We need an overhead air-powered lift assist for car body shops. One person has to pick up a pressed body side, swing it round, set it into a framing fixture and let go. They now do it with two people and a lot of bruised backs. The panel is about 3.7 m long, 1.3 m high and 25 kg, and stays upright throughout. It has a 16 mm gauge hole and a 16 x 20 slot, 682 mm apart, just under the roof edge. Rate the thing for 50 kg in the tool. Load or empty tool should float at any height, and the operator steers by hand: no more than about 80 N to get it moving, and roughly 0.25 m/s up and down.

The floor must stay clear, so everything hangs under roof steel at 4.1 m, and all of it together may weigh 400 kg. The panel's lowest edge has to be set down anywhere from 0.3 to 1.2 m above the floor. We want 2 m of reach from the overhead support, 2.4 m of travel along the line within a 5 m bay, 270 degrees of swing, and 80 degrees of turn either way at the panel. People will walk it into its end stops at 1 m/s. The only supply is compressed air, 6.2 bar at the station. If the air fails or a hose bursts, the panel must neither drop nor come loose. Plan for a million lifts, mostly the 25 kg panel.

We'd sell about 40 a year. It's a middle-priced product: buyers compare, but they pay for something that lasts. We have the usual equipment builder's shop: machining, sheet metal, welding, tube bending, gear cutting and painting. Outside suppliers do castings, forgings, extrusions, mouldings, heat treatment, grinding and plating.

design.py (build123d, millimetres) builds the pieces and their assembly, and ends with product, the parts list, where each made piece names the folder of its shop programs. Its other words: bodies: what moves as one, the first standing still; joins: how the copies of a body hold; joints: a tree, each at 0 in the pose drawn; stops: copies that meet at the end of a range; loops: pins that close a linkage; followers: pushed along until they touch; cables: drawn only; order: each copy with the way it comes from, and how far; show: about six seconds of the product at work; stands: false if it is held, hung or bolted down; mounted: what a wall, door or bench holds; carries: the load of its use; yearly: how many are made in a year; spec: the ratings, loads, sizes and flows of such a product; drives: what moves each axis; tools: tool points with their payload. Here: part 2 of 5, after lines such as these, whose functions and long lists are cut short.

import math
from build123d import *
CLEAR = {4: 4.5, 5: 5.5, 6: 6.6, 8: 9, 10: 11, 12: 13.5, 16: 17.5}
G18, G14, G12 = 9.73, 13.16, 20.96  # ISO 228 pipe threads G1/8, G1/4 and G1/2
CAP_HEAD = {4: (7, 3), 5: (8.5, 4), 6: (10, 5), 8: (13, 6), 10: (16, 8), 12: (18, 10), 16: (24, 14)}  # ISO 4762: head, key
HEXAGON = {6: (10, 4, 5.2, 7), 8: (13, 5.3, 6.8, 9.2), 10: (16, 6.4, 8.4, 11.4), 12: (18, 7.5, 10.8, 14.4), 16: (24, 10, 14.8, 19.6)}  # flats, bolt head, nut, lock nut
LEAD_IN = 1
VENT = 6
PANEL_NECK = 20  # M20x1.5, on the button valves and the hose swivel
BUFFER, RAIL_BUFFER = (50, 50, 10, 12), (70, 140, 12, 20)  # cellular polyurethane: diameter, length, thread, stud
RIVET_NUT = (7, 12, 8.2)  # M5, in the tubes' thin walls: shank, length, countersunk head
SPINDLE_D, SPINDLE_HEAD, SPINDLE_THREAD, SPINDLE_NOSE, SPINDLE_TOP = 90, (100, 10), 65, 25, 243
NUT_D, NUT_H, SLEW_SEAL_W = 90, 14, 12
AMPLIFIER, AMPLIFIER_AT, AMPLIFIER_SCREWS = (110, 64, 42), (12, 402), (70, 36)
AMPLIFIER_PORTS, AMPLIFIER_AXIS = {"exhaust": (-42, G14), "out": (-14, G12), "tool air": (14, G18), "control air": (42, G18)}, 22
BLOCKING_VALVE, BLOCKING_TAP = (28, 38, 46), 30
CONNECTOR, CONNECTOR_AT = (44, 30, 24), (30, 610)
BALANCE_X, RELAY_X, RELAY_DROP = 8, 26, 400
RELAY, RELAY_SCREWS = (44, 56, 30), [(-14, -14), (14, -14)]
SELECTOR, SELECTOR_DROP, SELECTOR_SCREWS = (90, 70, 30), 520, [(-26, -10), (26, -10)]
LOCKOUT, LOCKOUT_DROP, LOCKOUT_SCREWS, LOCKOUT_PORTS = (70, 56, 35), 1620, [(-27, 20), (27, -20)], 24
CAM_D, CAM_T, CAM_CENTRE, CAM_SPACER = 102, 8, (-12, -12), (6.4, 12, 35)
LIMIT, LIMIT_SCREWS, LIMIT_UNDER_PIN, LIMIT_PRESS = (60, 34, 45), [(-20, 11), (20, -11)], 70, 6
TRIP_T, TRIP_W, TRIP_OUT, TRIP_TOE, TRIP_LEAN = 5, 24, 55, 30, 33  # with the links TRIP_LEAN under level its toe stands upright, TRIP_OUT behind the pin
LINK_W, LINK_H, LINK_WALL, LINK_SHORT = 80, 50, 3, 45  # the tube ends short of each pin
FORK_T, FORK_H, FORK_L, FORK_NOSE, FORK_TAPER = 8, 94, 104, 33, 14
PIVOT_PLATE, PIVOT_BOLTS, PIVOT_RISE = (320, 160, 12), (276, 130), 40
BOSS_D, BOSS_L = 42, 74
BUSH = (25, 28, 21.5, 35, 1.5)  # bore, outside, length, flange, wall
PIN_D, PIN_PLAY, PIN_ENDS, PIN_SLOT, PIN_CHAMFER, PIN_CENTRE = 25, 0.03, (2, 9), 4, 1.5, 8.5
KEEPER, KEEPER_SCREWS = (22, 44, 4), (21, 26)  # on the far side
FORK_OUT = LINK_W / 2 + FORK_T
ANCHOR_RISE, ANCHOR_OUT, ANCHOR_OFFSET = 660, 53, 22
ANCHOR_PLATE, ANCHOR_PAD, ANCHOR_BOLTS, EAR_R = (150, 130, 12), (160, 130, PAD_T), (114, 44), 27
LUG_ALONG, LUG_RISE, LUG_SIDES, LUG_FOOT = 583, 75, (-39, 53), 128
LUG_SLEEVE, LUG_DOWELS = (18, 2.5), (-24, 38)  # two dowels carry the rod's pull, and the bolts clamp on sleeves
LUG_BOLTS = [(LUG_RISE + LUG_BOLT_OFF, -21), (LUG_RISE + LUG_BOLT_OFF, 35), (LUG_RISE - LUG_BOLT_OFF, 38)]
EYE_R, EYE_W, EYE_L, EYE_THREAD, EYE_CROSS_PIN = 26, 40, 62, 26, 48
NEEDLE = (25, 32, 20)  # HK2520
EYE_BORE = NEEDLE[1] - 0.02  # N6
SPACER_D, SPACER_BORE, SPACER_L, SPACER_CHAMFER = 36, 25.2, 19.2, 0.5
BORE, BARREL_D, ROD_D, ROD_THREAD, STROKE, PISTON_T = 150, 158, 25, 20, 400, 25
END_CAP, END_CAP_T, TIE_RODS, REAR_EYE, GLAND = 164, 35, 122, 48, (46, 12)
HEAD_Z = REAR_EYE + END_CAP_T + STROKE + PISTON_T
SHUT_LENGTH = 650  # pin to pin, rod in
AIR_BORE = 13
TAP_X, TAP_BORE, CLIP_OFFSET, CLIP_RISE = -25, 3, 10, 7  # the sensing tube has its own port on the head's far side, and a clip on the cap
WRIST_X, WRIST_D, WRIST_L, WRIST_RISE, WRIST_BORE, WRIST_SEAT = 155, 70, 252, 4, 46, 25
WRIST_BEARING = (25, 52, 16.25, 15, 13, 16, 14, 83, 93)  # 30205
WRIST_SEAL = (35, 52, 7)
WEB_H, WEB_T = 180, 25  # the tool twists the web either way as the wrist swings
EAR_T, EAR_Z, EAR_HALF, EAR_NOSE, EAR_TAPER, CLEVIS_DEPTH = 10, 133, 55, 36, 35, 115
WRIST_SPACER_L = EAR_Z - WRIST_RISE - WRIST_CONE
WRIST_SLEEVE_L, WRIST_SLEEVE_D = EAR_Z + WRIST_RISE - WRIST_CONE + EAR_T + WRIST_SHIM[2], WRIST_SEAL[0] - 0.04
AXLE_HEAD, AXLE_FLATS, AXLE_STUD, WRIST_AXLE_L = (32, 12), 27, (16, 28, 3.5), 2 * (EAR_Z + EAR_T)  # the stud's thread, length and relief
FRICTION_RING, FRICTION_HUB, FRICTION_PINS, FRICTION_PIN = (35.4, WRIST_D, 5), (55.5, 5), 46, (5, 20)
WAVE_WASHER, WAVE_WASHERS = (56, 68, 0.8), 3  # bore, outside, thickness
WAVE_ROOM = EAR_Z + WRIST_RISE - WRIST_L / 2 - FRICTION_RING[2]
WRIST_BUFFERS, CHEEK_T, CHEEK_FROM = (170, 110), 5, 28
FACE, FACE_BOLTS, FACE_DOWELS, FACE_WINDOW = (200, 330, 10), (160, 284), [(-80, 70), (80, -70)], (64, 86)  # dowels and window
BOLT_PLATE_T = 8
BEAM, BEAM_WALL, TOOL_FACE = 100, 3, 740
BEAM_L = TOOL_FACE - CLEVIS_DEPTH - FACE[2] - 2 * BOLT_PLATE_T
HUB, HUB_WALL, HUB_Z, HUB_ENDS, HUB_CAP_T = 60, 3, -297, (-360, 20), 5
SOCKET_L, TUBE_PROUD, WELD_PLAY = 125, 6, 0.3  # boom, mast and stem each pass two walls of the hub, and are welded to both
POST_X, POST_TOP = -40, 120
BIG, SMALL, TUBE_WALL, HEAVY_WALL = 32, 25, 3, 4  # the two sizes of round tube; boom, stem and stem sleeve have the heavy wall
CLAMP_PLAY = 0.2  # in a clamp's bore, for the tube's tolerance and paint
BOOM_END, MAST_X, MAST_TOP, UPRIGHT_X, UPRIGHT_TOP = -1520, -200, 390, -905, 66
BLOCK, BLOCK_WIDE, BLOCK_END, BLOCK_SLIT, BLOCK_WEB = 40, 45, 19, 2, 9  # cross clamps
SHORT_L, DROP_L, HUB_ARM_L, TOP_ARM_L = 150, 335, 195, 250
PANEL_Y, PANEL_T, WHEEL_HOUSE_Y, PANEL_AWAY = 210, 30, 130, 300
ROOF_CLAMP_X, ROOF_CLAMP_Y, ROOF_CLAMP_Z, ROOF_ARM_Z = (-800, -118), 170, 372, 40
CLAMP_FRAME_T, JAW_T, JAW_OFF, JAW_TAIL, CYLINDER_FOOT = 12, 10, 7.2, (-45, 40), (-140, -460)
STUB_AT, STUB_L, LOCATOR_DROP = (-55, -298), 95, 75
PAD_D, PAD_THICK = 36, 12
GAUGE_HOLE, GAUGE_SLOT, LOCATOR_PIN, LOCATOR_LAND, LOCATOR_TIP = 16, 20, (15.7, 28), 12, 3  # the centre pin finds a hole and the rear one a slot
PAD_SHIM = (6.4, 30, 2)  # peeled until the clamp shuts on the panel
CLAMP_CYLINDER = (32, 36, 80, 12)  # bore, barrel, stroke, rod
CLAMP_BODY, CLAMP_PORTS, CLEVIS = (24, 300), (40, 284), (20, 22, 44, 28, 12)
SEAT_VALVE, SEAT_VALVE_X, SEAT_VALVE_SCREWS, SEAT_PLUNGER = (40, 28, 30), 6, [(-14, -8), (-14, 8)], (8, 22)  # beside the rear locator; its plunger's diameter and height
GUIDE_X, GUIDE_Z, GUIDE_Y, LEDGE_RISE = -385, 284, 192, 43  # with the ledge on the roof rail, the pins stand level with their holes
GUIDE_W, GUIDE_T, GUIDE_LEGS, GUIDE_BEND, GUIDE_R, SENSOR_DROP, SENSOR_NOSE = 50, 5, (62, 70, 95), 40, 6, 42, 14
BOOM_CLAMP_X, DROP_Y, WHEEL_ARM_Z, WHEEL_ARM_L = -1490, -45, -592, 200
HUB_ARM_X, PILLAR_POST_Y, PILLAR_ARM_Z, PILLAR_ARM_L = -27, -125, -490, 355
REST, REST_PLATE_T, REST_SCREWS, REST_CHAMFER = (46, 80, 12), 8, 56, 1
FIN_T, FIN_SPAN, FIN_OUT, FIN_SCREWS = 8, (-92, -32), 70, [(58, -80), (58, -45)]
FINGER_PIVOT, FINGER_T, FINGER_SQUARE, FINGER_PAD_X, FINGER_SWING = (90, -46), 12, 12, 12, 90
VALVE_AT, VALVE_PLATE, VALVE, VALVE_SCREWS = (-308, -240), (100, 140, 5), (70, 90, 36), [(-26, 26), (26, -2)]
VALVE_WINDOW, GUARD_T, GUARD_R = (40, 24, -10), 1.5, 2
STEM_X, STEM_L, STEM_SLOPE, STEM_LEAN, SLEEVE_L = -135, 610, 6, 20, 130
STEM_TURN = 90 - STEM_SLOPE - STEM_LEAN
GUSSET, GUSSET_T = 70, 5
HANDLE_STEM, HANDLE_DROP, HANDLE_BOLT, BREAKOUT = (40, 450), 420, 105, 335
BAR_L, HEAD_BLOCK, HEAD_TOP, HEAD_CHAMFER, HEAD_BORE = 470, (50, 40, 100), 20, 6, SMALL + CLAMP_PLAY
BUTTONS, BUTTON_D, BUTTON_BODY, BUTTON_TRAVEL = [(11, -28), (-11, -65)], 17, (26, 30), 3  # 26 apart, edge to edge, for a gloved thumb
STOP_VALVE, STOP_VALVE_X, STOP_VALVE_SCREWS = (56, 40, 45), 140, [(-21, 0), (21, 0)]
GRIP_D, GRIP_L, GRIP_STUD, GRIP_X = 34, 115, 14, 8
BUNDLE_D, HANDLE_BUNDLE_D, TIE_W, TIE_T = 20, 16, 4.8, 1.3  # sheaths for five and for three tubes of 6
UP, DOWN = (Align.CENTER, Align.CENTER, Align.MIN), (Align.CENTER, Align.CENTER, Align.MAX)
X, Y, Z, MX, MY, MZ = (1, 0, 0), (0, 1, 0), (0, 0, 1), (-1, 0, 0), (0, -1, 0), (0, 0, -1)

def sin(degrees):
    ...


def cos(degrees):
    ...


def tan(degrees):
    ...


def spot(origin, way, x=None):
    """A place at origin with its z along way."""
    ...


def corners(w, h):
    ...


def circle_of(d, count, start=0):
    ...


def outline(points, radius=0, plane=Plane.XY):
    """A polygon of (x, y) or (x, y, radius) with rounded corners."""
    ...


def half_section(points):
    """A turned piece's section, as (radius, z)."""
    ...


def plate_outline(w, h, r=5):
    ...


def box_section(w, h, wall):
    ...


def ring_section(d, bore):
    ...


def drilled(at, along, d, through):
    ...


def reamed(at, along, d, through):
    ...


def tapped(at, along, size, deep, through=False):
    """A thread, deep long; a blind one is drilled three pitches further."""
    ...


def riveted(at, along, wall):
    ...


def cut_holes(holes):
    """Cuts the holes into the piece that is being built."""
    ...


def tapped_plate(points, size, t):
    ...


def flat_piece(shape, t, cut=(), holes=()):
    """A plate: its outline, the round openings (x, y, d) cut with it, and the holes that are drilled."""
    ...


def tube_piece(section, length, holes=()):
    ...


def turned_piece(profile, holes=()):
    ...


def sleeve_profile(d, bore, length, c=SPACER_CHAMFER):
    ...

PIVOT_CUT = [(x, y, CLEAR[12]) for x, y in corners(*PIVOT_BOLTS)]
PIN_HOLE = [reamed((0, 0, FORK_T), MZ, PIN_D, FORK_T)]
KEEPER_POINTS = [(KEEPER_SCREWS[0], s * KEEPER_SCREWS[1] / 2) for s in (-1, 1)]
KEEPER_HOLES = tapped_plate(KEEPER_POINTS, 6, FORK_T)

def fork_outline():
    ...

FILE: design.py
def make_keeper_fork_plate():
    return flat_piece(fork_outline(), FORK_T, holes=PIN_HOLE + KEEPER_HOLES)


def ear_outline():
    low, high = ANCHOR_OFFSET - ANCHOR_PLATE[0] / 2 + 8, ANCHOR_OFFSET + ANCHOR_PLATE[0] / 2 - 8
    return outline([(ANCHOR_OUT, -low), (ANCHOR_OUT, -high), (ANCHOR_OUT - 6, -high, 3), (-EAR_R, -14, 24), (-EAR_R, EAR_R - 2, 24), (ANCHOR_OUT - 6, -low, 3)])


def make_anchor_ear():
    return flat_piece(ear_outline(), FORK_T, holes=PIN_HOLE)


def make_keeper_anchor_ear():
    return flat_piece(ear_outline(), FORK_T, holes=PIN_HOLE + KEEPER_HOLES)


def make_anchor_plate():
    return flat_piece(plate_outline(*ANCHOR_PLATE[:2]), ANCHOR_PLATE[2], [(x, y, CLEAR[12]) for x, y in corners(*ANCHOR_BOLTS)])


LUG_HOLES = PIN_HOLE + [reamed((LUG_RISE, y, FORK_T), MZ, 12, FORK_T) for y in LUG_DOWELS] + [drilled((x, y, FORK_T), MZ, 12.5, FORK_T) for x, y in LUG_BOLTS]


def lug_outline():
    back, front = LUG_SIDES
    return outline([(LUG_FOOT, back, 6), (LUG_FOOT, front, 6), (22, front, 14), (-EAR_R, 18, 20), (-EAR_R, -22, 20), (36, back, 30)])


def make_lug_plate():
    return flat_piece(lug_outline(), FORK_T, holes=LUG_HOLES)


def make_keeper_lug_plate():
    return flat_piece(lug_outline(), FORK_T, holes=LUG_HOLES + KEEPER_HOLES)


def make_lug_sleeve():
    """Cut to the width of its link."""
    return round_tube(LUG_SLEEVE[0], LINK_W, wall=LUG_SLEEVE[1])


PIN_R, PIN_FROM, PIN_TO = (PIN_D - PIN_PLAY) / 2, -FORK_OUT - PIN_ENDS[0], FORK_OUT + PIN_ENDS[1]
KEEPER_EDGE, KEEPER_SLOT_Z, KEEPER_SLOT_W, KEEPER_SLOT_R = PIN_D / 2 - PIN_SLOT, FORK_OUT - 0.1, KEEPER[2] + 0.2, 0.5


def make_pivot_pin():
    with BuildPart() as pin:
        with Locations((0, 0, PIN_FROM)):
            Cylinder(PIN_R, PIN_TO - PIN_FROM, align=UP)
        chamfer(pin.edges().filter_by(GeomType.CIRCLE), PIN_CHAMFER)
        with Locations((KEEPER_EDGE, 0, KEEPER_SLOT_Z)):
            Box(PIN_D, PIN_D, KEEPER_SLOT_W, align=(Align.MIN, Align.CENTER, Align.MIN), mode=Mode.SUBTRACT)
        fillet(pin.edges().filter_by(Axis.Y), KEEPER_SLOT_R)
        with Locations(spot((0, 0, PIN_FROM), Z), spot((0, 0, PIN_TO), MZ)):
            Cone(PIN_CENTRE / 2, 0, PIN_CENTRE / 2 / tan(30), align=UP, mode=Mode.SUBTRACT)  # it is ground between centres
    return pin.part


def make_keeper():
    edge, half = KEEPER_EDGE + 0.3, KEEPER[1] / 2
    return flat_piece(outline([(edge, -half), (edge + KEEPER[0], -half), (edge + KEEPER[0], half), (edge, half)], 3), KEEPER[2], [(x, y, CLEAR[6]) for x, y in KEEPER_POINTS])


CAM_POINTS = [(x - CAM_CENTRE[0], y - CAM_CENTRE[1]) for x, y in KEEPER_POINTS]
CAM_PROFILE = [(0, 0), (CAM_D / 2 - 0.5, 0), (CAM_D / 2, 0.5), (CAM_D / 2, CAM_T - 0.5), (CAM_D / 2 - 0.5, CAM_T), (0, CAM_T)]
CAM_HOLES = [drilled((x, y, CAM_T), MZ, 6.2, CAM_T) for x, y in CAM_POINTS]


def make_balance_cam():
    return turned_piece(CAM_PROFILE, CAM_HOLES)


def make_trip_lever():
    """On the keeper's screws, outside the cam."""
    x, end, drop = KEEPER_SCREWS[0], KEEPER[1] / 2, LIMIT_UNDER_PIN
    foot = [(TRIP_W - TRIP_OUT, -drop - TRIP_TOE / 2), (-TRIP_OUT, -drop - TRIP_TOE / 2), (-TRIP_OUT, TRIP_TOE / 2 - drop)]
    foot = [tuple(Vector(corner).rotate(Axis.Z, TRIP_LEAN))[:2] for corner in foot]
    shape = outline([(x - TRIP_W / 2, -end, 30), (x - TRIP_W / 2, end), (x + TRIP_W / 2, end), (x + TRIP_W / 2, -end, 30), *foot], 3)
    return flat_piece(shape, TRIP_T, [(x, y, CAM_SPACER[0]) for x, y in KEEPER_POINTS])


# Eye and rod are screwed together before the cross pin's hole is drilled on through the rod.
EYE_HOLES = [drilled((EYE_CROSS_PIN, 0, EYE_W / 2), MZ, 5, EYE_W), tapped((EYE_L, 0, 0), MX, ROD_THREAD, EYE_THREAD + 3)]


def make_rod_eye():
    with BuildPart() as eye:
        with BuildSketch():
            Circle(EYE_R)
            Rectangle(EYE_L, 2 * EYE_R, align=(Align.MIN, Align.CENTER))
        extrude(amount=EYE_W / 2, both=True)
        with Locations((0, 0, EYE_W / 2)):
            CounterSinkHole(EYE_BORE / 2, (NEEDLE[1] + LEAD_IN) / 2, counter_sink_angle=90)
        cut_holes(EYE_HOLES)
    return eye.part


def make_eye_spacer():
    return turned_piece(sleeve_profile(SPACER_D, SPACER_BORE, SPACER_L))


# ================================================================ wrist and extension
WEB_L = WRIST_X - WRIST_D / 2 - PIVOT_RISE - 2 * PIVOT_PLATE[2]
WRIST_FIT = WRIST_BEARING[1] / 2 - 0.012  # N7
WRIST_END = [(WRIST_D / 2, WRIST_L / 2 - 1), (WRIST_D / 2 - 1, WRIST_L / 2), (WRIST_FIT + LEAD_IN, WRIST_L / 2), (WRIST_FIT, WRIST_L / 2 - LEAD_IN), (WRIST_FIT, WRIST_L / 2 - WRIST_SEAT), (WRIST_BORE / 2, WRIST_L / 2 - WRIST_SEAT)]
WRIST_PLATE_HOLES = tapped_plate(corners(*WRIST_BUFFERS), BUFFER[2], PIVOT_PLATE[2])


def make_wrist_plate():
    return flat_piece(plate_outline(*PIVOT_PLATE[:2]), PIVOT_PLATE[2], PIVOT_CUT, WRIST_PLATE_HOLES)


def make_wrist_web():
    return flat_piece(outline([(0, -WEB_H / 2 - 20), (WEB_L - 20, -WEB_H / 2), (WEB_L, -WEB_H / 2), (WEB_L, WEB_H / 2), (WEB_L - 20, WEB_H / 2), (0, WEB_H / 2 + 20)]), WEB_T)


def make_wrist_housing():
    return turned_piece(WRIST_END + [(r, -z) for r, z in WRIST_END[::-1]])


WRIST_AXLE_R = WRIST_BEARING[0] / 2 - 0.01
STUD_R, STUD_NECK, STUD_END = AXLE_STUD[0] / 2, AXLE_STUD[0] / 2 - 1.5, WRIST_AXLE_L + AXLE_STUD[1]
WRIST_AXLE_PROFILE = [(0, -AXLE_HEAD[1]), (AXLE_HEAD[0] / 2 - 1, -AXLE_HEAD[1]), (AXLE_HEAD[0] / 2, 1 - AXLE_HEAD[1]), (AXLE_HEAD[0] / 2, 0), (WRIST_AXLE_R, 0), (WRIST_AXLE_R, WRIST_AXLE_L - 1.5), (WRIST_AXLE_R - 1, WRIST_AXLE_L),
                      (STUD_NECK, WRIST_AXLE_L), (STUD_NECK, WRIST_AXLE_L + AXLE_STUD[2]), (STUD_R, WRIST_AXLE_L + AXLE_STUD[2]), (STUD_R, STUD_END - 1.5), (STUD_R - 1.5, STUD_END), (0, STUD_END)]
WRIST_SPACER_BORE = WRIST_BEARING[0] + 0.1


def make_wrist_axle():
    """Hangs by its head on the upper ear; its flats hold it while the nut is tightened."""
    with BuildPart() as axle:
        revolve(half_section(WRIST_AXLE_PROFILE), axis=Axis.Z)
        with Locations(*[(0, s * (AXLE_FLATS / 2 + 5), 0) for s in (-1, 1)]):
            Box(AXLE_HEAD[0], 10, AXLE_HEAD[1], align=DOWN, mode=Mode.SUBTRACT)
    return axle.part


def make_wrist_spacer():
    return turned_piece(sleeve_profile(WRIST_SEAL[0], WRIST_SPACER_BORE, WRIST_SPACER_L))


def make_wrist_sleeve():
    """Slides in the lower ear, so that the welded clevis has no part in the bearings' setting."""
    return turned_piece(sleeve_profile(WRIST_SLEEVE_D, WRIST_SPACER_BORE, WRIST_SLEEVE_L))


FRICTION_POINTS = circle_of(FRICTION_PINS, 2)
FRICTION_HOLES = [drilled((x, y, FRICTION_RING[2]), MZ, FRICTION_PIN[0] + 0.1, FRICTION_RING[2] + FRICTION_HUB[1]) for x, y in FRICTION_POINTS]
FRICTION_SLEEVE = sleeve_profile(FRICTION_RING[1], FRICTION_RING[0], FRICTION_RING[2])
FRICTION_PROFILE = [(r, z - FRICTION_HUB[1]) for r, z in sleeve_profile(FRICTION_HUB[0], FRICTION_RING[0], FRICTION_HUB[1])[:3]] + [(FRICTION_HUB[0] / 2, 0), *FRICTION_SLEEVE[1:-1], (FRICTION_RING[0] / 2, SPACER_CHAMFER - FRICTION_HUB[1])]
UPPER_EAR_HOLES = [reamed((0, 0, EAR_T), MZ, WRIST_BEARING[0], EAR_T)]
LOWER_EAR_HOLES = [reamed((0, 0, EAR_T), MZ, WRIST_SEAL[0], EAR_T)] + [reamed((x, y, EAR_T), MZ, FRICTION_PIN[0], EAR_T) for x, y in FRICTION_POINTS]


def make_friction_ring():
    """Turns with the lower ear, on two pins; its hub centres the wave washers."""
    return turned_piece(FRICTION_PROFILE, FRICTION_HOLES)


def wrist_ear(holes):
    side = [(EAR_HALF, CLEVIS_DEPTH), (EAR_HALF, EAR_TAPER, 30), (EAR_NOSE - 7, -EAR_NOSE, 34)]
    return flat_piece(outline(side + [(-p[0], *p[1:]) for p in side[::-1]]), EAR_T, holes=holes)


def make_wrist_ear():
    return wrist_ear(LOWER_EAR_HOLES)


def make_upper_wrist_ear():
    return wrist_ear(UPPER_EAR_HOLES)


def make_clevis_cheek():
    return flat_piece(Rectangle(CLEVIS_DEPTH - CHEEK_FROM, 2 * EAR_Z), CHEEK_T)


FACE_DOWEL_HOLES, BOLT_PLATE_HOLES = ([reamed((x, y, t), MZ, 10, t) for x, y in FACE_DOWELS] for t in (FACE[2], BOLT_PLATE_T))
FACE_TAPPED_HOLES = tapped_plate(corners(*FACE_BOLTS), 10, FACE[2])


def make_bolt_plate():
    return flat_piece(plate_outline(*FACE[:2]) - plate_outline(*FACE_WINDOW, 10), BOLT_PLATE_T, [(x, y, CLEAR[10]) for x, y in corners(*FACE_BOLTS)], BOLT_PLATE_HOLES)


def make_tapped_plate():
    """Solid across the beam's end, so that it doesn't dish and bend the beam's corners."""
    return flat_piece(plate_outline(*FACE[:2]), FACE[2], holes=FACE_DOWEL_HOLES + FACE_TAPPED_HOLES)


BEAM_CONNECTOR = BEAM_L - 115
BEAM_HOLES = [riveted((0, BEAM / 2, BEAM_CONNECTOR), MY, BEAM_WALL)]


def make_beam():
    return tube_piece(box_section(BEAM, BEAM, BEAM_WALL), BEAM_L, BEAM_HOLES)


# ================================================================ tool frame
HUB_FROM, MAST_FOOT, STEM_BACK = HUB_ENDS[0] + SOCKET_L + HUB_CAP_T, HUB_Z - HUB / 2 - TUBE_PROUD, HUB + TUBE_PROUD + 2
POST_L, HUB_L = POST_TOP - HUB_Z - HUB / 2, HUB_ENDS[1] - HUB_FROM
BOOM_L, MAST_L = HUB_FROM + TUBE_PROUD - BOOM_END, MAST_TOP - MAST_FOOT
UPRIGHT_FROM, UPRIGHT_L = BIG / 2 - 5, UPRIGHT_TOP - HUB_Z  # from the boom's axis
HUB_HOLES = [drilled((0, HUB / 2, POST_X - HUB_FROM), MY, VENT, HUB_WALL), drilled((-HUB / 2, 0, HUB_ARM_X - HUB_FROM), X, VENT, HUB_WALL),
             drilled((0, HUB / 2, MAST_X - HUB_FROM), MY, BIG + WELD_PLAY, HUB),
             drilled((-HUB / 2 - 2 * cos(STEM_SLOPE), -2 * sin(STEM_SLOPE), STEM_X - HUB_FROM), (cos(STEM_SLOPE), sin(STEM_SLOPE), 0), BIG + WELD_PLAY, HUB + 4)]
SOCKET_HOLES = [drilled((0, -HUB / 2, SOCKET_L / 2), Y, VENT, HUB_WALL)]


def round_tube(d, length, holes=(), wall=TUBE_WALL):
    return tube_piece(ring_section(d, d - 2 * wall), length, holes)


def make_tool_post():
    return tube_piece(box_section(HUB, HUB, HUB_WALL), POST_L)


def make_hub_tube():
    return tube_piece(box_section(HUB, HUB, HUB_WALL), HUB_L, HUB_HOLES)


def make_hub_cap():
    return flat_piece(plate_outline(HUB, HUB, 2 * HUB_WALL), HUB_CAP_T, [(0, 0, VENT)])


def make_hub_socket():
    """Holds the boom between two caps, which take its bending as a pair of forces."""
    return tube_piece(box_section(HUB, HUB, HUB_WALL), SOCKET_L, SOCKET_HOLES)


def make_boom_cap():
    return flat_piece(plate_outline(HUB, HUB, 2 * HUB_WALL), HUB_CAP_T, [(0, 0, BIG + WELD_PLAY)])


def make_boom():
    return round_tube(BIG, BOOM_L, wall=HEAVY_WALL)


INDICATOR_SPIGOT, INDICATOR_SCREW, INDICATOR_TURN = (BIG - 2 * TUBE_WALL - 0.6, 24), 14, -35
MAST_HOLES = [drilled((-BIG / 2 * cos(INDICATOR_TURN), -BIG / 2 * sin(INDICATOR_TURN), MAST_L - INDICATOR_SCREW), (cos(INDICATOR_TURN), sin(INDICATOR_TURN), 0), CLEAR[5], TUBE_WALL + 1)]


def make_mast():
    return round_tube(BIG, MAST_L, MAST_HOLES)


def make_upright():
    with BuildPart() as upright:
        extrude(ring_section(SMALL, SMALL - 2 * TUBE_WALL), amount=UPRIGHT_L)
        Cylinder(BIG / 2, 2 * SMALL, rotation=(0, 90, 0), mode=Mode.SUBTRACT)  # coped to the boom
        with Locations((0, 0, UPRIGHT_FROM)):
            Box(BIG, BIG, BIG, align=DOWN, mode=Mode.SUBTRACT)
    return upright.part


def make_hub_arm():
    return round_tube(SMALL, HUB_ARM_L)


def make_short_tube():
    return round_tube(SMALL, SHORT_L)


def make_drop_tube():
    return round_tube(SMALL, DROP_L)


def make_top_arm():
    return round_tube(SMALL, TOP_ARM_L)


def make_clamp_stub():
    return round_tube(SMALL, STUB_L)


def make_wheel_house_arm():
    return round_tube(SMALL, WHEEL_ARM_L)


def make_pillar_arm():
    return round_tube(SMALL, PILLAR_ARM_L)


def block_sizes(d):
    """A cross clamp for a tube d along x, and a small one along y below it: width, distance of the axes, top, bottom."""
    offset = round((d + SMALL) / 2 + BLOCK_WEB - (d > SMALL) * 1.5)
    return BLOCK if d == SMALL else BLOCK_WIDE, offset, d / 2 + BLOCK_END, -offset - SMALL / 2 - BLOCK_END


def block_screws(d):
    """Where the head of each pinch screw seats, and the way out."""
    w, offset, top, bottom = block_sizes(d)
    return [((0, -w / 2, top - BLOCK_END / 2), MY), ((w / 2, 0, bottom + BLOCK_END / 2), X)]


def cross_clamp(d):
    w, offset, top, bottom = block_sizes(d)
    with BuildPart() as block:
        with Locations((0, 0, bottom)):
            Box(w, w, top - bottom, align=UP)
        for bore, place in ((d, spot((w / 2, 0, 0), X)), (SMALL, spot((0, -w / 2, -offset), MY))):
            with Locations(place):
                CounterSinkHole((bore + CLAMP_PLAY) / 2, (bore + LEAD_IN) / 2, counter_sink_angle=90)
        Box(w, BLOCK_SLIT, top, align=UP, mode=Mode.SUBTRACT)
        with Locations((0, 0, -offset)):
            Box(BLOCK_SLIT, w, -bottom, align=DOWN, mode=Mode.SUBTRACT)
        for at, way in block_screws(d):
            with Locations(spot(at, way)):
                CounterBoreHole(4, CLEAR[8] / 2, w / 2)  # clear in the first jaw, M8 in the second
    return block.part


def make_cross_clamp():
    return cross_clamp(SMALL)


def make_boom_clamp():
    return cross_clamp(BIG)


# ================================================================ roof clamps: x toward the panel and y up, from the jaw's pivot
PANEL_GAP = PANEL_Y - ROOF_CLAMP_Y
CLAMP_FRAME_HOLES = [*tapped_plate([(0, 0), CYLINDER_FOOT], 8, CLAMP_FRAME_T), tapped((PANEL_GAP - PAD_THICK, -LOCATOR_DROP, CLAMP_FRAME_T / 2), MX, 8, 15),
                     *tapped_plate([(SEAT_VALVE_X + x, y - LOCATOR_DROP) for x, y in SEAT_VALVE_SCREWS], 5, CLAMP_FRAME_T)]


def make_clamp_frame():
    seat, (fx, fy), (sx, sy) = PANEL_GAP - PAD_THICK, CYLINDER_FOOT, STUB_AT
    shape = outline([(-15, 15, 12), (15, 15, 12), (15, -35, 10), (seat, 22 - LOCATOR_DROP, 3), (seat, -22 - LOCATOR_DROP, 3), (-2, -125, 30), (sx + 19, sy + 45, 40), (sx + 21, sy - 20, 20), (sx + 4, sy - 45, 40),
                     (fx + 58, fy - 15, 12), (fx - 15, fy - 15, 12), (fx - 15, fy + 14, 12), (fx + 34, fy + 14, 8), (sx - 21, sy), (-15, -20, 40)])
    return flat_piece(shape, CLAMP_FRAME_T, holes=CLAMP_FRAME_HOLES)


JAW_SEAT = PANEL_GAP + PANEL_T + PAD_THICK + PAD_SHIM[2]
JAW_HOLES = [reamed((0, 0, JAW_T), MZ, 12, JAW_T), reamed((*JAW_TAIL, JAW_T), MZ, 10, JAW_T), tapped((JAW_SEAT + 22, -LOCATOR_DROP, JAW_T / 2), MX, 6, 22, True)]


def make_jaw():
    (tx, ty), back = JAW_TAIL, JAW_SEAT + 22
    shape = outline([(tx - 15, ty + 1, 10), (tx + 1, ty + 15, 10), (12, 20, 30), (back, 14, 34), (back, -LOCATOR_DROP - 16, 4), (JAW_SEAT, -LOCATOR_DROP - 16, 2), (JAW_SEAT, -12, 14), (20, -14, 30), (-7, -17, 14)])
    return flat_piece(shape, JAW_T, holes=JAW_HOLES)


PAD_SINK, PAD_COUNTERBORE, PAD_HOLE = 8, 13, 8.5
PAD_SLEEVE = (6.2, PAD_HOLE - 0.2, PAD_THICK - PAD_SINK + 1, PAD_COUNTERBORE - 1, 1)  # takes the preload of the screw

PAD_PROFILE = [(PAD_HOLE / 2, 0), (PAD_D / 2 - 0.5, 0), (PAD_D / 2, 0.5), (PAD_D / 2, PAD_THICK - 1.5), (PAD_D / 2 - 1.5, PAD_THICK), (PAD_COUNTERBORE / 2, PAD_THICK), (PAD_COUNTERBORE / 2, PAD_THICK - PAD_SINK), (PAD_HOLE / 2, PAD_THICK - PAD_SINK)]
LOCATOR_STUD, LOCATOR_RELIEF = 12, 2.5
LOCATOR_PROFILE = [(0, -LOCATOR_STUD), (3.2, -LOCATOR_STUD), (4, 0.8 - LOCATOR_STUD), (4, -LOCATOR_RELIEF), (3.1, -LOCATOR_RELIEF), (3.1, 0), (PAD_D / 2 - 0.5, 0), (PAD_D / 2, 0.5), (PAD_D / 2, PAD_THICK - 1), (PAD_D / 2 - 1, PAD_THICK),
                   (LOCATOR_PIN[0] / 2 + 1, PAD_THICK), (LOCATOR_PIN[0] / 2, PAD_THICK + 1), (LOCATOR_PIN[0] / 2, PAD_THICK + LOCATOR_LAND), (LOCATOR_TIP / 2, PAD_THICK + LOCATOR_PIN[1]), (0, PAD_THICK + LOCATOR_PIN[1])]
LOCATOR_HOLES = [drilled((PAD_D / 2, 0, PAD_THICK / 2), MX, 5, 6)]  # for a pin spanner


def make_contact_pad():
    return turned_piece(PAD_PROFILE)


def make_locator():
    return turned_piece(LOCATOR_PROFILE, LOCATOR_HOLES)


SENSOR_HOLE = SENSOR_NOSE + 0.4
LEDGE = ROOF_CLAMP_Z - LOCATOR_DROP + LEDGE_RISE - GUIDE_Z - block_sizes(SMALL)[1]  # above the guide's arm


def make_guide():
    """The flare leads the ledge onto the roof rail before the pins reach the panel. y is up, z toward the panel."""
    below, reach, flare = GUIDE_LEGS
    t, inner, outer = GUIDE_T, GUIDE_R, GUIDE_R + GUIDE_T
    y, z = LEDGE + flare * sin(GUIDE_BEND), reach + flare * cos(GUIDE_BEND)
    section = [(-below, t), (LEDGE, t, inner), (LEDGE, reach, outer), (y, z), (y + t * cos(GUIDE_BEND), z - t * sin(GUIDE_BEND)), (LEDGE + t, reach - t * tan(GUIDE_BEND / 2), inner), (LEDGE + t, 0, outer), (-below, 0)]
    with BuildPart() as guide:
        extrude(outline(section, plane=Plane.YZ), amount=GUIDE_W / 2, both=True)
        with Locations((0, -SENSOR_DROP, GUIDE_T)):
            Hole(SENSOR_HOLE / 2, GUIDE_T)
    return guide.part


# ================================================================ edge clamps: y toward the panel from its face, x toward its edge
REST_POINTS = [(0, -REST_SCREWS / 2), (0, REST_SCREWS / 2)]
REST_PLATE_HOLES = tapped_plate(REST_POINTS, 6, REST_PLATE_T)


def make_rest_plate():
    return flat_piece(plate_outline(*REST[:2]), REST_PLATE_T, holes=REST_PLATE_HOLES)


def make_rest_pad():
    with BuildPart() as pad:
        Box(*REST, align=UP)
        chamfer(pad.edges().group_by(Axis.Z)[-1], REST_CHAMFER)
        with Locations(*[(x, y, REST[2]) for x, y in REST_POINTS]):
            CounterBoreHole(PAD_HOLE / 2, PAD_COUNTERBORE / 2, PAD_SINK)
    return pad.part


def make_clamp_fin():
    low, high = FIN_SPAN
    return flat_piece(outline([(SMALL / 2, low), (FIN_OUT, low, 5), (FIN_OUT, high, 5), (SMALL / 2, high)]), FIN_T, [(x, y, CLEAR[6]) for x, y in FIN_SCREWS])


FINGER_SEAT = PANEL_T + PAD_THICK + PAD_SHIM[2]
FINGER_HOLES = [tapped((FINGER_PAD_X, FINGER_SEAT + 20, FINGER_T / 2), MY, 6, 20, True)]


def make_finger():
    px, py = FINGER_PIVOT
    with BuildPart() as finger:
        extrude(outline([(px - 18, py - 18, 15), (px + 19, py - 18, 15), (px + 13, FINGER_SEAT + 20, 30), (FINGER_PAD_X - 16, FINGER_SEAT + 20, 4), (FINGER_PAD_X - 16, FINGER_SEAT, 2), (px - 16, FINGER_SEAT, 8)]), amount=FINGER_T)
        with Locations((px, py, 0)):
            Box(FINGER_SQUARE + 0.25, FINGER_SQUARE + 0.25, FINGER_T, align=UP, mode=Mode.SUBTRACT)  # on the power clamp's square shaft
        cut_holes(FINGER_HOLES)
    return finger.part


# ================================================================ valve guard and handle
VALVE_PLATE_HOLES = tapped_plate(VALVE_SCREWS, 5, VALVE_PLATE[2])


def make_valve_plate():
    with BuildPart() as plate:
        extrude(plate_outline(*VALVE_PLATE[:2]), amount=VALVE_PLATE[2])
        with BuildSketch():
            with Locations((-4, VALVE_WINDOW[2])):
                RectangleRounded(*VALVE_WINDOW[:2], 5)  # the boom's hoses leave by the back
        extrude(amount=VALVE_PLATE[2], mode=Mode.SUBTRACT)
        cut_holes(VALVE_PLATE_HOLES)
    return plate.part


GUARD_LEG = VALVE[2] - 2


def make_valve_guard():
    w, h = VALVE_PLATE[:2]
    with BuildPart() as guard:
        outer, inner = w / 2, w / 2 - GUARD_T
        extrude(outline([(-outer, -GUARD_LEG), (-inner, -GUARD_LEG), (-inner, 0, GUARD_R), (inner, 0, GUARD_R), (inner, -GUARD_LEG), (outer, -GUARD_LEG), (outer, GUARD_T, GUARD_R + GUARD_T), (-outer, GUARD_T, GUARD_R + GUARD_T)], plane=Plane.XZ), amount=h / 2, both=True)
        with Locations(*[(x, y, GUARD_T) for x, y in VALVE_SCREWS]):
            Hole(CLEAR[5] / 2)
    return guard.part


def mitred_tube(length, start, end, holes=()):
    """A big, heavy tube whose ends lean about y: each cut moves along z by tan(angle) * x."""
    with BuildPart() as tube:
        with Locations((0, 0, -BIG)):
            Cylinder(BIG / 2, length + 2 * BIG, align=UP)
            Cylinder(BIG / 2 - HEAVY_WALL, length + 2 * BIG, align=UP, mode=Mode.SUBTRACT)
        split(bisect_by=Plane((0, 0, 0), z_dir=(-sin(start), 0, cos(start))), keep=Keep.TOP)
        split(bisect_by=Plane((0, 0, length), z_dir=(-sin(end), 0, cos(end))), keep=Keep.BOTTOM)
        cut_holes(holes)
    return tube.part


STEM_MITRES, SLEEVE_MITRES = (0, -STEM_TURN / 2), (STEM_TURN / 2, 0)
SLEEVE_HOLES = [drilled((0, 0, SLEEVE_L), MZ, SMALL + 0.25, SLEEVE_L - HANDLE_STEM[0]), drilled((0, BIG / 2, HANDLE_BOLT), MY, 8.2, BIG)]
HANDLE_STEM_HOLES = [drilled((0, SMALL / 2, HANDLE_BOLT - HANDLE_STEM[0]), MY, 8.2, SMALL), riveted((-SMALL / 2, 0, BREAKOUT - HANDLE_STEM[0]), X, TUBE_WALL)]


def make_stem():
    return mitred_tube(STEM_BACK + STEM_L, *STEM_MITRES)


def make_stem_sleeve():
    return mitred_tube(SLEEVE_L, *SLEEVE_MITRES, SLEEVE_HOLES)


def make_gusset():
    corner = [(0, 0), (-GUSSET, 0), (-GUSSET, -6), (GUSSET * cos(STEM_TURN) - 6 * sin(STEM_TURN), -GUSSET * sin(STEM_TURN) - 6 * cos(STEM_TURN)), (GUSSET * cos(STEM_TURN), -GUSSET * sin(STEM_TURN))]
    return flat_piece(outline(corner), GUSSET_T)


def make_handle_stem():
    return round_tube(SMALL, HANDLE_STEM[1] - HANDLE_STEM[0], HANDLE_STEM_HOLES)


HEAD_X = BAR_L / 2 - HEAD_BLOCK[0] / 2
BAR_HOLES = [drilled((SMALL / 2, 0, BAR_L / 2 + s * HEAD_X), MX, CLEAR[6], SMALL) for s in (-1, 1)] + [riveted((0, -SMALL / 2, BAR_L / 2 + STOP_VALVE_X + x), Y, TUBE_WALL) for x, _ in STOP_VALVE_SCREWS]


def make_handlebar():
    return round_tube(SMALL, BAR_L, BAR_HOLES)


HEAD_BOTTOM = HEAD_TOP - HEAD_BLOCK[2]
HEAD_HOLES = [drilled((0, -HEAD_BLOCK[1] / 2, 0), Y, CLEAR[6], HEAD_BLOCK[1]), tapped((GRIP_X, 0, HEAD_BOTTOM), Z, 12, GRIP_STUD + 2)] + [drilled((x, -HEAD_BLOCK[1] / 2, z), Y, PANEL_NECK + 0.3, HEAD_BLOCK[1]) for x, z in BUTTONS]


def make_handle_head():
    """On the bar's left end, along x, with the grip below; turned round, it serves the right end."""
    w, t, h = HEAD_BLOCK
    with BuildPart() as head:
        with Locations((0, 0, HEAD_TOP)):
            Box(w, t, h, align=DOWN)
        chamfer(head.edges().filter_by(Axis.X).group_by(Axis.Z)[-1], HEAD_CHAMFER)
        with Locations(spot((w / 2, 0, 0), X)):
            CounterSinkHole(HEAD_BORE / 2, (SMALL + LEAD_IN) / 2, counter_sink_angle=90)
        Box(w, BLOCK_SLIT, HEAD_TOP, align=UP, mode=Mode.SUBTRACT)  # so that the cross screw pinches the bar
        cut_holes(HEAD_HOLES)
    return head.part


# ================================================================ bought: fasteners
def cap_screw(size, length):
    head, key = CAP_HEAD[size]
    with BuildPart() as screw:
        Cylinder(head / 2, size, align=UP)
        chamfer(screw.edges().group_by(Axis.Z)[-1], 0.08 * size)
        Cylinder(size / 2, length, align=DOWN)
        chamfer(screw.edges().group_by(Axis.Z)[0], 0.6)
        with BuildSketch(Plane.XY.offset(size)):
            RegularPolygon(key / 2, 6, major_radius=False)
        extrude(amount=-0.55 * size, mode=Mode.SUBTRACT)
    return screw.part


def hexagon(flats):
    with BuildSketch() as sketch:
        RegularPolygon(flats / 2, 6, major_radius=False)
    return sketch.sketch


def hex_bolt(size, length):
    with BuildPart() as bolt:
        extrude(hexagon(HEXAGON[size][0]), amount=HEXAGON[size][1])
        Cylinder(size / 2, length, align=DOWN)
        chamfer(bolt.edges().group_by(Axis.Z)[0], 0.6)
    return bolt.part


def hex_nut(size, flats, height, insert=0):
    with BuildPart() as nut:
        extrude(hexagon(flats), amount=height)
        if insert:
            with Locations((0, 0, height)):
                Cone(0.47 * flats, 0.4 * flats, insert - height, align=UP)
        Cylinder(size / 2, 4 * height, mode=Mode.SUBTRACT)
    return nut.part


def lock_nut(size):
    flats, _, height, insert = HEXAGON[size]
    return hex_nut(size, flats, height, insert)


def washer(bore, d, t):
    return tube_piece(ring_section(d, bore), t)


def dowel(d, length):
    return turned_piece([(0, 0), (d / 2 - 1, 0), (d / 2, 1), (d / 2, length - 1), (d / 2 - 1, length), (0, length)])


def circlip(groove, lug, back, hole, wide, gap):
    """DIN 471, 1 thick, as it sits in its groove."""
    inner, across = groove / 2, gap / 2 + wide / 2
    with BuildPart() as ring:
        with BuildSketch() as flat:
            with Locations((0, 0.2 * back)):
                Circle(inner + 0.8 * back)  # off centre: the ring thins towards its lugs
            with Locations((-across, -0.6 * inner), (across, -0.6 * inner)):
                Rectangle(wide, inner + lug, align=(Align.CENTER, Align.MAX))
            Circle(inner + lug, mode=Mode.INTERSECT)
            Circle(inner, mode=Mode.SUBTRACT)
            Rectangle(gap, inner + 2 * lug, align=(Align.CENTER, Align.MAX), mode=Mode.SUBTRACT)
            fillet(flat.vertices(), 0.15 * back)
            down = math.sqrt((inner + lug - hole) ** 2 - across**2)
            with Locations((-across, -down), (across, -down)):
                Circle(hole / 2, mode=Mode.SUBTRACT)  # for the pliers
        extrude(amount=1)
    return ring.part


def make_rivet_nut():
    shank, length, head = RIVET_NUT
    return turned_piece([(2.7, 0), (head / 2, 0), (shank / 2, (shank - head) / 2), (shank / 2, -length), (2.5, -length), (2.5, -4), (2.7, -4)])


def make_shoulder_screw():
    """ISO 7379, 10 x 12, M8."""
    with BuildPart() as screw:
        revolve(half_section([(0, -13), (3.3, -13), (4, -12.3), (4, -2.8), (3.1, -2.8), (3.1, 0), (4.98, 0), (4.98, 12), (8, 12), (8, 18.4), (7.4, 19), (0, 19)]), axis=Axis.Z)
        with BuildSketch(Plane.XY.offset(19)):
            RegularPolygon(2.5, 6, major_radius=False)
        extrude(amount=-4, mode=Mode.SUBTRACT)
    return screw.part


def make_clevis_pin():
    w = CLEVIS[1]
    return turned_piece([(0, 3), (6.5, 3), (7, 2.5), (7, 0), (4.98, 0), (4.98, -w - 0.2), (4.8, -w - 0.2), (4.8, -w - 1.3), (4.98, -w - 1.3), (4.98, -w - 3), (4.4, -w - 3.6), (0, -w - 3.6)])


def make_spindle_nut():
    with BuildPart() as nut:
        revolve(half_section(sleeve_profile(NUT_D, SPINDLE_THREAD, NUT_H, 1)), axis=Axis.Z)
        with PolarLocations(NUT_D / 2, 4):
            Box(6, 7, 2 * NUT_H, align=UP, mode=Mode.SUBTRACT)
    return nut.part


# ================================================================ bought: bearings and seals
def ball_ring(bearing, outer):
    bore, d, w = bearing
    return washer(bore + 6.6, d, w) if outer else washer(bore, bore + 6.4, w)


def taper_cup(bearing):
    _, d, _, _, w, _, angle, apex, _ = bearing
    return turned_piece([(0.04 + apex * tan(angle), 0), (d / 2 - 1, 0), (d / 2, 1), (d / 2, w), (0.04 + (apex + w) * tan(angle), w)])


def taper_cone(bearing):
    bore, _, t, w, _, count, angle, apex, middle = bearing
    lean, long, roller = angle - 2, 0.66 * w, 2 * middle * tan(2)
    low, high = t - 0.87 * w, t - 0.19 * w
    r_low, r_high = (low + apex) * tan(angle - 4) + 0.1, (high + apex) * tan(angle - 4) + 0.1
    with BuildPart() as cone:
        revolve(half_section([(bore / 2, t - w), (r_low + 0.12 * roller, t - w), (r_low + 0.12 * roller, low), (r_low, low), (r_high, high), (r_high + 0.35 * roller, high), (r_high + 0.35 * roller, t), (bore / 2 + 1, t), (bore / 2, t - 1)]), axis=Axis.Z)
        with Locations(*[Rot(0, 0, 360 * k / count) * Pos(0, 0, -apex) * Rot(0, lean, 0) * Pos(0, 0, middle) for k in range(count)]):
            Cone((middle - long / 2) * tan(2), (middle + long / 2) * tan(2), long)
    return cone.part


def lip_seal(shaft, d, w):
    r, h = shaft / 2, (d - shaft) / 2
    return turned_piece([(r + 0.22 * w, 0), (r + 0.93 * h, 0), (r + h, 0.1 * w), (r + h, w), (r + 0.75 * h, w), (r + 0.72 * h, 0.28 * w), (r + 0.34 * w, 0.28 * w), (r + 0.36 * w, 0.95 * w), (r + 0.23 * w, 0.95 * w), (r, 0.72 * w), (r + 0.2 * w, 0.28 * w)])


def o_ring(bore, cord):
    with BuildPart() as ring:
        Torus((bore + cord) / 2, cord / 2)
    return ring.part


def make_wave_washer():
    bore, d, t = WAVE_WASHER
    middle = (WAVE_ROOM - WAVE_WASHERS * t) / 2
    wave = middle + 0.15
    with BuildPart() as spring:
        rims = [Edge.make_spline([(r * cos(a), r * sin(a), middle + wave * cos(3 * a)) for a in range(0, 360, 10)], periodic=True) for r in (bore / 2, d / 2)]
        extrude(Face.make_surface_from_curves(*rims), amount=t, dir=Z)
    return spring.part


def flanged_bush(bore, d, length, flange, wall):
    return turned_piece([(bore / 2, wall - length), (d / 2 - 0.2, wall - length), (d / 2, wall - length + 0.6), (d / 2, 0), (flange / 2, 0), (flange / 2, wall), (bore / 2 + 0.5, wall), (bore / 2, wall - 0.5)])


def make_needle_bearing():
    bore, d, w = NEEDLE
    with BuildPart() as bearing:
        revolve(half_section([(bore / 2 + 0.5, 0), (d / 2 - 0.6, 0), (d / 2, 0.6), (d / 2, w - 0.6), (d / 2 - 0.6, w), (bore / 2 + 0.5, w), (bore / 2 + 0.5, w - 1), (d / 2 - 1.1, w - 1), (d / 2 - 1.1, 1), (bore / 2 + 0.5, 1)]), axis=Axis.Z)
        with Locations((0, 0, w / 2)), PolarLocations(bore / 2 + 1.25, 26):
            Cylinder(1.24, w - 3.6)
    return bearing.part


# ================================================================ bought: the lift cylinder. The rear pin is the origin and the rod points to +z.
BARREL_Z, ROD_SHOULDER = REAR_EYE + END_CAP_T, SHUT_LENGTH - EYE_L - REAR_EYE - END_CAP_T
HEAD_PORT, VENT_PORT = (-END_CAP / 2, 36, HEAD_Z + END_CAP_T / 2 + 2), (0, END_CAP / 2, REAR_EYE + END_CAP_T / 2 - 2)
TAP_PORT, TAP_CLIP = (TAP_X, END_CAP / 2, HEAD_PORT[2]), (TAP_X - CLIP_OFFSET, END_CAP / 2, VENT_PORT[2])
PORT_THREAD = {G18: 10, G14: 10, G12: 14}
SPIGOT, CUSHIONS = 4, [(END_CAP / 2, y, HEAD_Z + END_CAP_T / 2) for y in (-35, 25)]


def air_port(at, inward, depth, face_z, size=G12, bore=AIR_BORE + 2):
    """A port in an end cap, and its way into the barrel."""
    with Locations(spot(at, inward)):
        Cylinder(size / 2, PORT_THREAD[size], align=UP, mode=Mode.SUBTRACT)
        Cylinder(bore / 2 + 1, depth + bore / 2 + 1, align=UP, mode=Mode.SUBTRACT)
    inner = Vector(at) + Vector(inward) * depth
    with Locations(spot(inner, Z if face_z > inner.Z else MZ)):
        Cylinder(bore / 2, abs(face_z - inner.Z), align=UP, mode=Mode.SUBTRACT)


def end_cap(z):
    """The square block of an end cap, with the holes of the tie rods."""
    extrude(outline(corners(END_CAP, END_CAP)[:2] + corners(END_CAP, END_CAP)[:1:-1], 4, Plane.XY.offset(z)), amount=END_CAP_T)
    with Locations(*[(x, y, z) for x, y in corners(TIE_RODS, TIE_RODS)]):
        Cylinder(6, END_CAP_T, align=UP, mode=Mode.SUBTRACT)


def make_cylinder_cap():
    with BuildPart() as cap:
        end_cap(REAR_EYE)
        extrude(outline([(-EAR_R + 3, -EAR_R, 22), (EAR_R - 3, -EAR_R, 22), (EAR_R + 8, REAR_EYE), (-EAR_R - 8, REAR_EYE)], plane=Plane.XZ), amount=BOSS_L / 2 + BUSH[4], both=True)
        Cylinder(PIN_D / 2 + 0.01, LINK_W, rotation=(90, 0, 0), mode=Mode.SUBTRACT)
        with Locations((0, 0, BARREL_Z)):
            Cylinder(BARREL_D / 2, SPIGOT, align=DOWN, mode=Mode.SUBTRACT)
            Cylinder(BORE / 2, SPIGOT, align=DOWN)
        air_port(VENT_PORT, MY, 40, BARREL_Z)
        cut_holes([tapped(TAP_CLIP, MY, 5, 11)])
    return cap.part


def make_cylinder_head():
    front = HEAD_Z + END_CAP_T
    with BuildPart() as head:
        end_cap(HEAD_Z)
        with Locations((0, 0, front)):
            Cylinder(GLAND[0] / 2, GLAND[1], align=UP)
        with Locations((0, 0, HEAD_Z)):
            Cylinder(BARREL_D / 2, SPIGOT, align=UP, mode=Mode.SUBTRACT)
            Cylinder(BORE / 2, SPIGOT, align=UP)
            Cylinder(ROD_D / 2 + 0.5, 2 * END_CAP_T, align=UP, mode=Mode.SUBTRACT)
            Cylinder(ROD_D / 2 + 3, 30, align=UP, mode=Mode.SUBTRACT)  # for the rod bush
        with Locations((0, 0, front)):
            Cylinder(ROD_D / 2 + 4, 7, align=UP, mode=Mode.SUBTRACT)  # for the rod seal
        with Locations(*[spot(at, MX) for at in CUSHIONS]):
            Cylinder(6, 10, align=UP, mode=Mode.SUBTRACT)  # for the cushion screws
        air_port(HEAD_PORT, X, 45, HEAD_Z)
        air_port(TAP_PORT, MY, 30, HEAD_Z, G18, TAP_BORE)
    return head.part


def make_cylinder_barrel():
    return tube_piece(ring_section(BARREL_D, BORE), HEAD_Z - BARREL_Z + 2 * SPIGOT)


def make_tie_rod():
    length = HEAD_Z + END_CAP_T - REAR_EYE
    with BuildPart() as rod:
        Cylinder(6, length + 13, align=UP)
        extrude(Plane.XY.offset(length) * hexagon(18), amount=10)
    return rod.part


def make_cushion_screw():
    with BuildPart() as screw:
        Cylinder(6, 10, align=DOWN)
        extrude(hexagon(15), amount=4)
    return screw.part


PISTON_GROOVE = (BORE - 12, 8, 8)  # diameter, from, width


def make_piston_rod():
    r, (groove, start, wide) = BORE / 2 - 0.1, PISTON_GROOVE
    with BuildPart() as rod:
        revolve(half_section([(0, 0), (r - 1, 0), (r, 1), (r, start), (groove / 2, start), (groove / 2, start + wide), (r, start + wide), (r, PISTON_T - 1), (r - 1, PISTON_T), (ROD_D / 2, PISTON_T), (ROD_D / 2, ROD_SHOULDER), (ROD_THREAD / 2, ROD_SHOULDER),
                              (ROD_THREAD / 2, ROD_SHOULDER + EYE_THREAD - 1.5), (ROD_THREAD / 2 - 1.5, ROD_SHOULDER + EYE_THREAD), (0, ROD_SHOULDER + EYE_THREAD)]), axis=Axis.Z)
        with Locations((0, 0, ROD_SHOULDER + EYE_L - EYE_CROSS_PIN)):
            Cylinder(2.5, ROD_D, rotation=(90, 0, 0), mode=Mode.SUBTRACT)
    return rod.part


def u_cup(bore, d, w):
    a, b = bore / 2, d / 2
    return turned_piece([(a + 0.5, 0), (b - 0.5, 0), (b, w - 1), (b - 1, w), ((a + b) / 2, w / 2), (a + 1, w), (a, w - 1)])


def make_breather():
    _, flats, length, _ = FITTING[G12]
    with BuildPart() as breather:
        Cylinder(G12 / 2, length, align=DOWN)
        extrude(hexagon(flats), amount=6)
        with Locations((0, 0, 6)):
            Cone(11, 9, 30, align=UP)
        Cylinder(AIR_BORE / 2 + 0.5, 66, mode=Mode.SUBTRACT)
    return breather.part


# ================================================================ bought: clamp cylinders
CLAMP_LENGTH = math.dist(JAW_TAIL, CYLINDER_FOOT)  # pin to pin, jaw shut
CLAMP_PISTON, CLAMP_ROOM = 16, 130  # the rod lock lies before the working room


def make_clamp_cylinder():
    bore, d, stroke, rod = CLAMP_CYLINDER
    rear, front = CLAMP_BODY
    with BuildPart() as body:
        revolve(half_section([(0, rear), (d / 2 - 1, rear), (d / 2, rear + 1), (d / 2, rear + 30), (d / 2 - 1, rear + 31), (d / 2 - 1, front - 31), (d / 2, front - 30), (d / 2, front - 1), (d / 2 - 1, front), (12, front), (12, front + 14), (rod / 2 + 0.03, front + 14),
                              (rod / 2 + 0.03, CLAMP_ROOM + stroke + CLAMP_PISTON), (bore / 2, CLAMP_ROOM + stroke + CLAMP_PISTON), (bore / 2, CLAMP_ROOM), (0, CLAMP_ROOM)]), axis=Axis.Z)
        extrude(outline([(-11, -11, 10), (11, -11, 10), (11, rear), (-11, rear)], plane=Plane.XZ), amount=5.8, both=True)
        Cylinder(5.01, d, rotation=(90, 0, 0), mode=Mode.SUBTRACT)
        with Locations(*[spot((0, -d / 2, z), Y) for z in CLAMP_PORTS]):
            Cylinder(7.5, 5, align=UP)
            Cylinder(G18 / 2, 8, align=UP, mode=Mode.SUBTRACT)
    return body.part


def make_clamp_rod():
    """Piston, rod and clevis, as they stand with the jaw shut and 1 mm of stroke left."""
    bore, _, stroke, rod = CLAMP_CYLINDER
    wide, thick, shank, slot, nose = CLEVIS
    with BuildPart() as piston:
        with Locations((0, 0, CLAMP_ROOM + stroke - 1)):
            Cylinder(bore / 2 - 0.04, CLAMP_PISTON, align=UP)
            Cylinder(rod / 2, CLAMP_LENGTH - shank - CLAMP_ROOM - stroke + 1, align=UP)
        with Locations((0, 0, CLAMP_LENGTH)):
            with Locations((0, 0, -shank)):
                Box(wide, thick, shank + nose, align=UP)
            with Locations((0, 0, -slot)):
                Box(wide, JAW_T + 0.4, slot + nose, align=UP, mode=Mode.SUBTRACT)
            Cylinder(5, thick, rotation=(90, 0, 0), mode=Mode.SUBTRACT)
    return piston.part


POWER_CLAMP = (46, 110, -95, -28, 28)  # x from, x to, y from, y to, thickness
POWER_CYLINDER, POWER_PORTS = (68, 34, 85), (-108, -168)
POWER_Z = FIN_T / 2 + POWER_CLAMP[4] / 2
FINGER_Z = FIN_T / 2 - 1 - FINGER_T


def make_power_clamp():
    x0, x1, y0, y1, t = POWER_CLAMP
    x, d, length = POWER_CYLINDER
    with BuildPart() as body:
        extrude(outline([(x0, y0, 3), (x1 - 18, y0, 3), (x1, y0 + 26, 10), (x1, y1, 16), (x0, y1, 5)], plane=Plane.XY.offset(FIN_T / 2)), amount=t)
        with Locations(spot((x, y0, POWER_Z), MY)):
            Cylinder(d / 2, length, align=UP)
        with Locations(*[spot((x + d / 2, y, POWER_Z), MX) for y in POWER_PORTS]):
            Cylinder(7.5, 5, align=UP)
            Cylinder(G18 / 2, 8, align=UP, mode=Mode.SUBTRACT)
        with Locations((*FINGER_PIVOT, FIN_T / 2)):
            Cylinder(9.02, t - 3, align=UP, mode=Mode.SUBTRACT)
        with Locations(*[(px, py, FIN_T / 2) for px, py in FIN_SCREWS]):
            Cylinder(3, 12, align=UP, mode=Mode.SUBTRACT)
    return body.part


def make_power_clamp_shaft():
    with BuildPart() as shaft:
        with Locations((0, 0, FINGER_Z + FINGER_T)):
            Cylinder(9, POWER_CLAMP[4] - 2.1, align=UP)
            Box(FINGER_SQUARE, FINGER_SQUARE, FINGER_T - 0.3, align=DOWN)
        with Locations((0, 0, FINGER_Z)):
            Cylinder(3, 16, align=UP, mode=Mode.SUBTRACT)
    return shaft.part


# ================================================================ bought: valves and fittings
FITTING = {G12: (16, 24, 10, 34), G14: (10, 17, 8, 26), G18: (6, 13, 6, 19)}  # tube, flats, thread length, height
ELBOW = {G14: (18, 28), G18: (14, 21)}  # height of the tube's axis, reach
PORT_DEEP = 6


def push_in_fitting(thread, bore=None):
    tube, flats, length, height = FITTING[thread]
    with BuildPart() as fitting:
        Cylinder(thread / 2, length, align=DOWN)
        extrude(hexagon(flats), amount=5)
        Cylinder(flats / 2 - 0.6, height - 2.5, align=UP)
        Cylinder(tube / 2 + 2, height, align=UP)
        Cylinder((bore or 0.74 * tube) / 2, 4 * height, mode=Mode.SUBTRACT)
        with Locations((0, 0, height)):
            Cylinder(tube / 2 + 0.1, 15, align=DOWN, mode=Mode.SUBTRACT)
    return fitting.part


CHECK_VALVE_L = 30


def inline_valve():
    _, flats, length, _ = FITTING[G14]
    with BuildPart() as valve:
        Cylinder(G14 / 2, length, align=DOWN)
        extrude(hexagon(flats), amount=CHECK_VALVE_L)
        Cylinder(3.7, 4 * CHECK_VALVE_L, mode=Mode.SUBTRACT)
        with Locations((0, 0, CHECK_VALVE_L)):
            Cylinder(G14 / 2, length + 3, align=DOWN, mode=Mode.SUBTRACT)
    return valve.part


def push_in_elbow(thread, tube=None):
    (usual, flats, length, _), (height, reach) = FITTING[thread], ELBOW[thread]
    tube, r = tube or usual, flats / 2 - 0.4
    with BuildPart() as elbow:
        Cylinder(thread / 2, length, align=DOWN)
        extrude(hexagon(flats), amount=5)
        Cylinder(r, height + r, align=UP)
        with Locations(spot((0, 0, height), X)):
            Cylinder(r - 0.3, reach - 2.5, align=UP)
            Cylinder(tube / 2 + 2, reach, align=UP)
            Cylinder(tube / 2 + 0.1, reach, align=UP, mode=Mode.SUBTRACT)
        with Locations((0, 0, height + 1)):
            Cylinder(0.35 * tube, height + length + 1, align=DOWN, mode=Mode.SUBTRACT)
    return elbow.part


def sockets(ports):
    """Cuts ports (place, way out, diameter) into the valve that is being built."""
    for at, way, d in ports:
        with Locations(spot(at, way)):
            Cylinder(d / 2 + 0.1 * (d not in PORT_THREAD), PORT_THREAD.get(d, PORT_DEEP), align=DOWN, mode=Mode.SUBTRACT)


def valve_block(size, screws, ports):
    """The body of a valve that is screwed flat on a wall, in the piece that is being built."""
    extrude(plate_outline(*size[:2], 2), amount=size[2])
    with Locations(*[(x, y, size[2]) for x, y in screws]):
        Hole(CLEAR[5] / 2, size[2])
    sockets(ports)


def row(names, middle, step, way, d):
    """Sockets side by side, named for what they carry."""
    return {name: (tuple(Vector(middle) + Vector(step) * (k - (len(names) - 1) / 2)), way, d) for k, name in enumerate(names)}


AMPLIFIER_SOCKETS = {**{name: ((x, -AMPLIFIER[1] / 2, AMPLIFIER_AXIS), MY, d) for name, (x, d) in AMPLIFIER_PORTS.items()},
                     "in": ((AMPLIFIER[0] / 2, -6, 24), X, G14), "pilot": ((-AMPLIFIER[0] / 2, -6, 24), MX, G18), "relay air": ((48, AMPLIFIER[1] / 2, 34), Y, 4)}
BLOCKING_SOCKETS = {"out": ((0, 0, BLOCKING_VALVE[2]), Z, FITTING[G12][0]), "run": ((0, 13.5, BLOCKING_VALVE[2]), Z, 6), "bleed": ((0, -BLOCKING_VALVE[1] / 2, BLOCKING_TAP), MY, 4)}
RELAY_TUBES, SENSING_TUBES = ["relay signal", "loaded pressure"], ["reference", "granted"]
RELAY_SOCKETS = {**row(RELAY_TUBES, (0, -RELAY[1] / 2, 16), (12, 0, 0), MY, 4), "relay air": ((17.5, RELAY[1] / 2, 25), Y, 4)}
SENSING_SOCKETS = {**row(SENSING_TUBES, (0, -RELAY[1] / 2, 16), (12, 0, 0), MY, 4), "gauge": ((0, -RELAY[1] / 2, 25), MY, 4), "asked": ((0, 0, 0), MZ, 4)}
REGULATOR_SOCKETS = row(["regulator air", "empty pressure"], (0, 0, 0), (10, 0, 0), MZ, 4)
LIMIT_SOCKETS = row(["in", "out"], (0, 0, 0), (10, 0, 0), MZ, 4)
SELECTOR_SOCKETS = {**row(RELAY_TUBES, (-RELAY_X, SELECTOR[1] / 2, 16), (12, 0, 0), Y, 4), **row(SENSING_TUBES, (RELAY_X, SELECTOR[1] / 2, 16), (12, 0, 0), Y, 4),
                    **row(["control air", "loaded", "release", "unclamp", "pilot"], (-SELECTOR[0] / 2, 0, 16), (0, -13, 0), MX, 6), **REGULATOR_SOCKETS, "asked": ((0, 6, 0), MZ, 4)}
LOCKOUT_SOCKETS = row(["out", "in"], (0, 0, 0), (LOCKOUT_PORTS, 0, 0), MZ, 10)
BLEED_SOCKET = ((0, 0, 0), MZ, 4)
CONNECTOR_SOCKETS = {**row(["loaded", "release", "unclamp"], (0, CONNECTOR[1] / 2, 7), (14, 0, 0), Y, 6), **row(["run", "tool air"], (0, CONNECTOR[1] / 2, 17), (14, 0, 0), Y, 6),
                     "bundle": ((0, -CONNECTOR[1] / 2, CONNECTOR[2] / 2), MY, BUNDLE_D)}
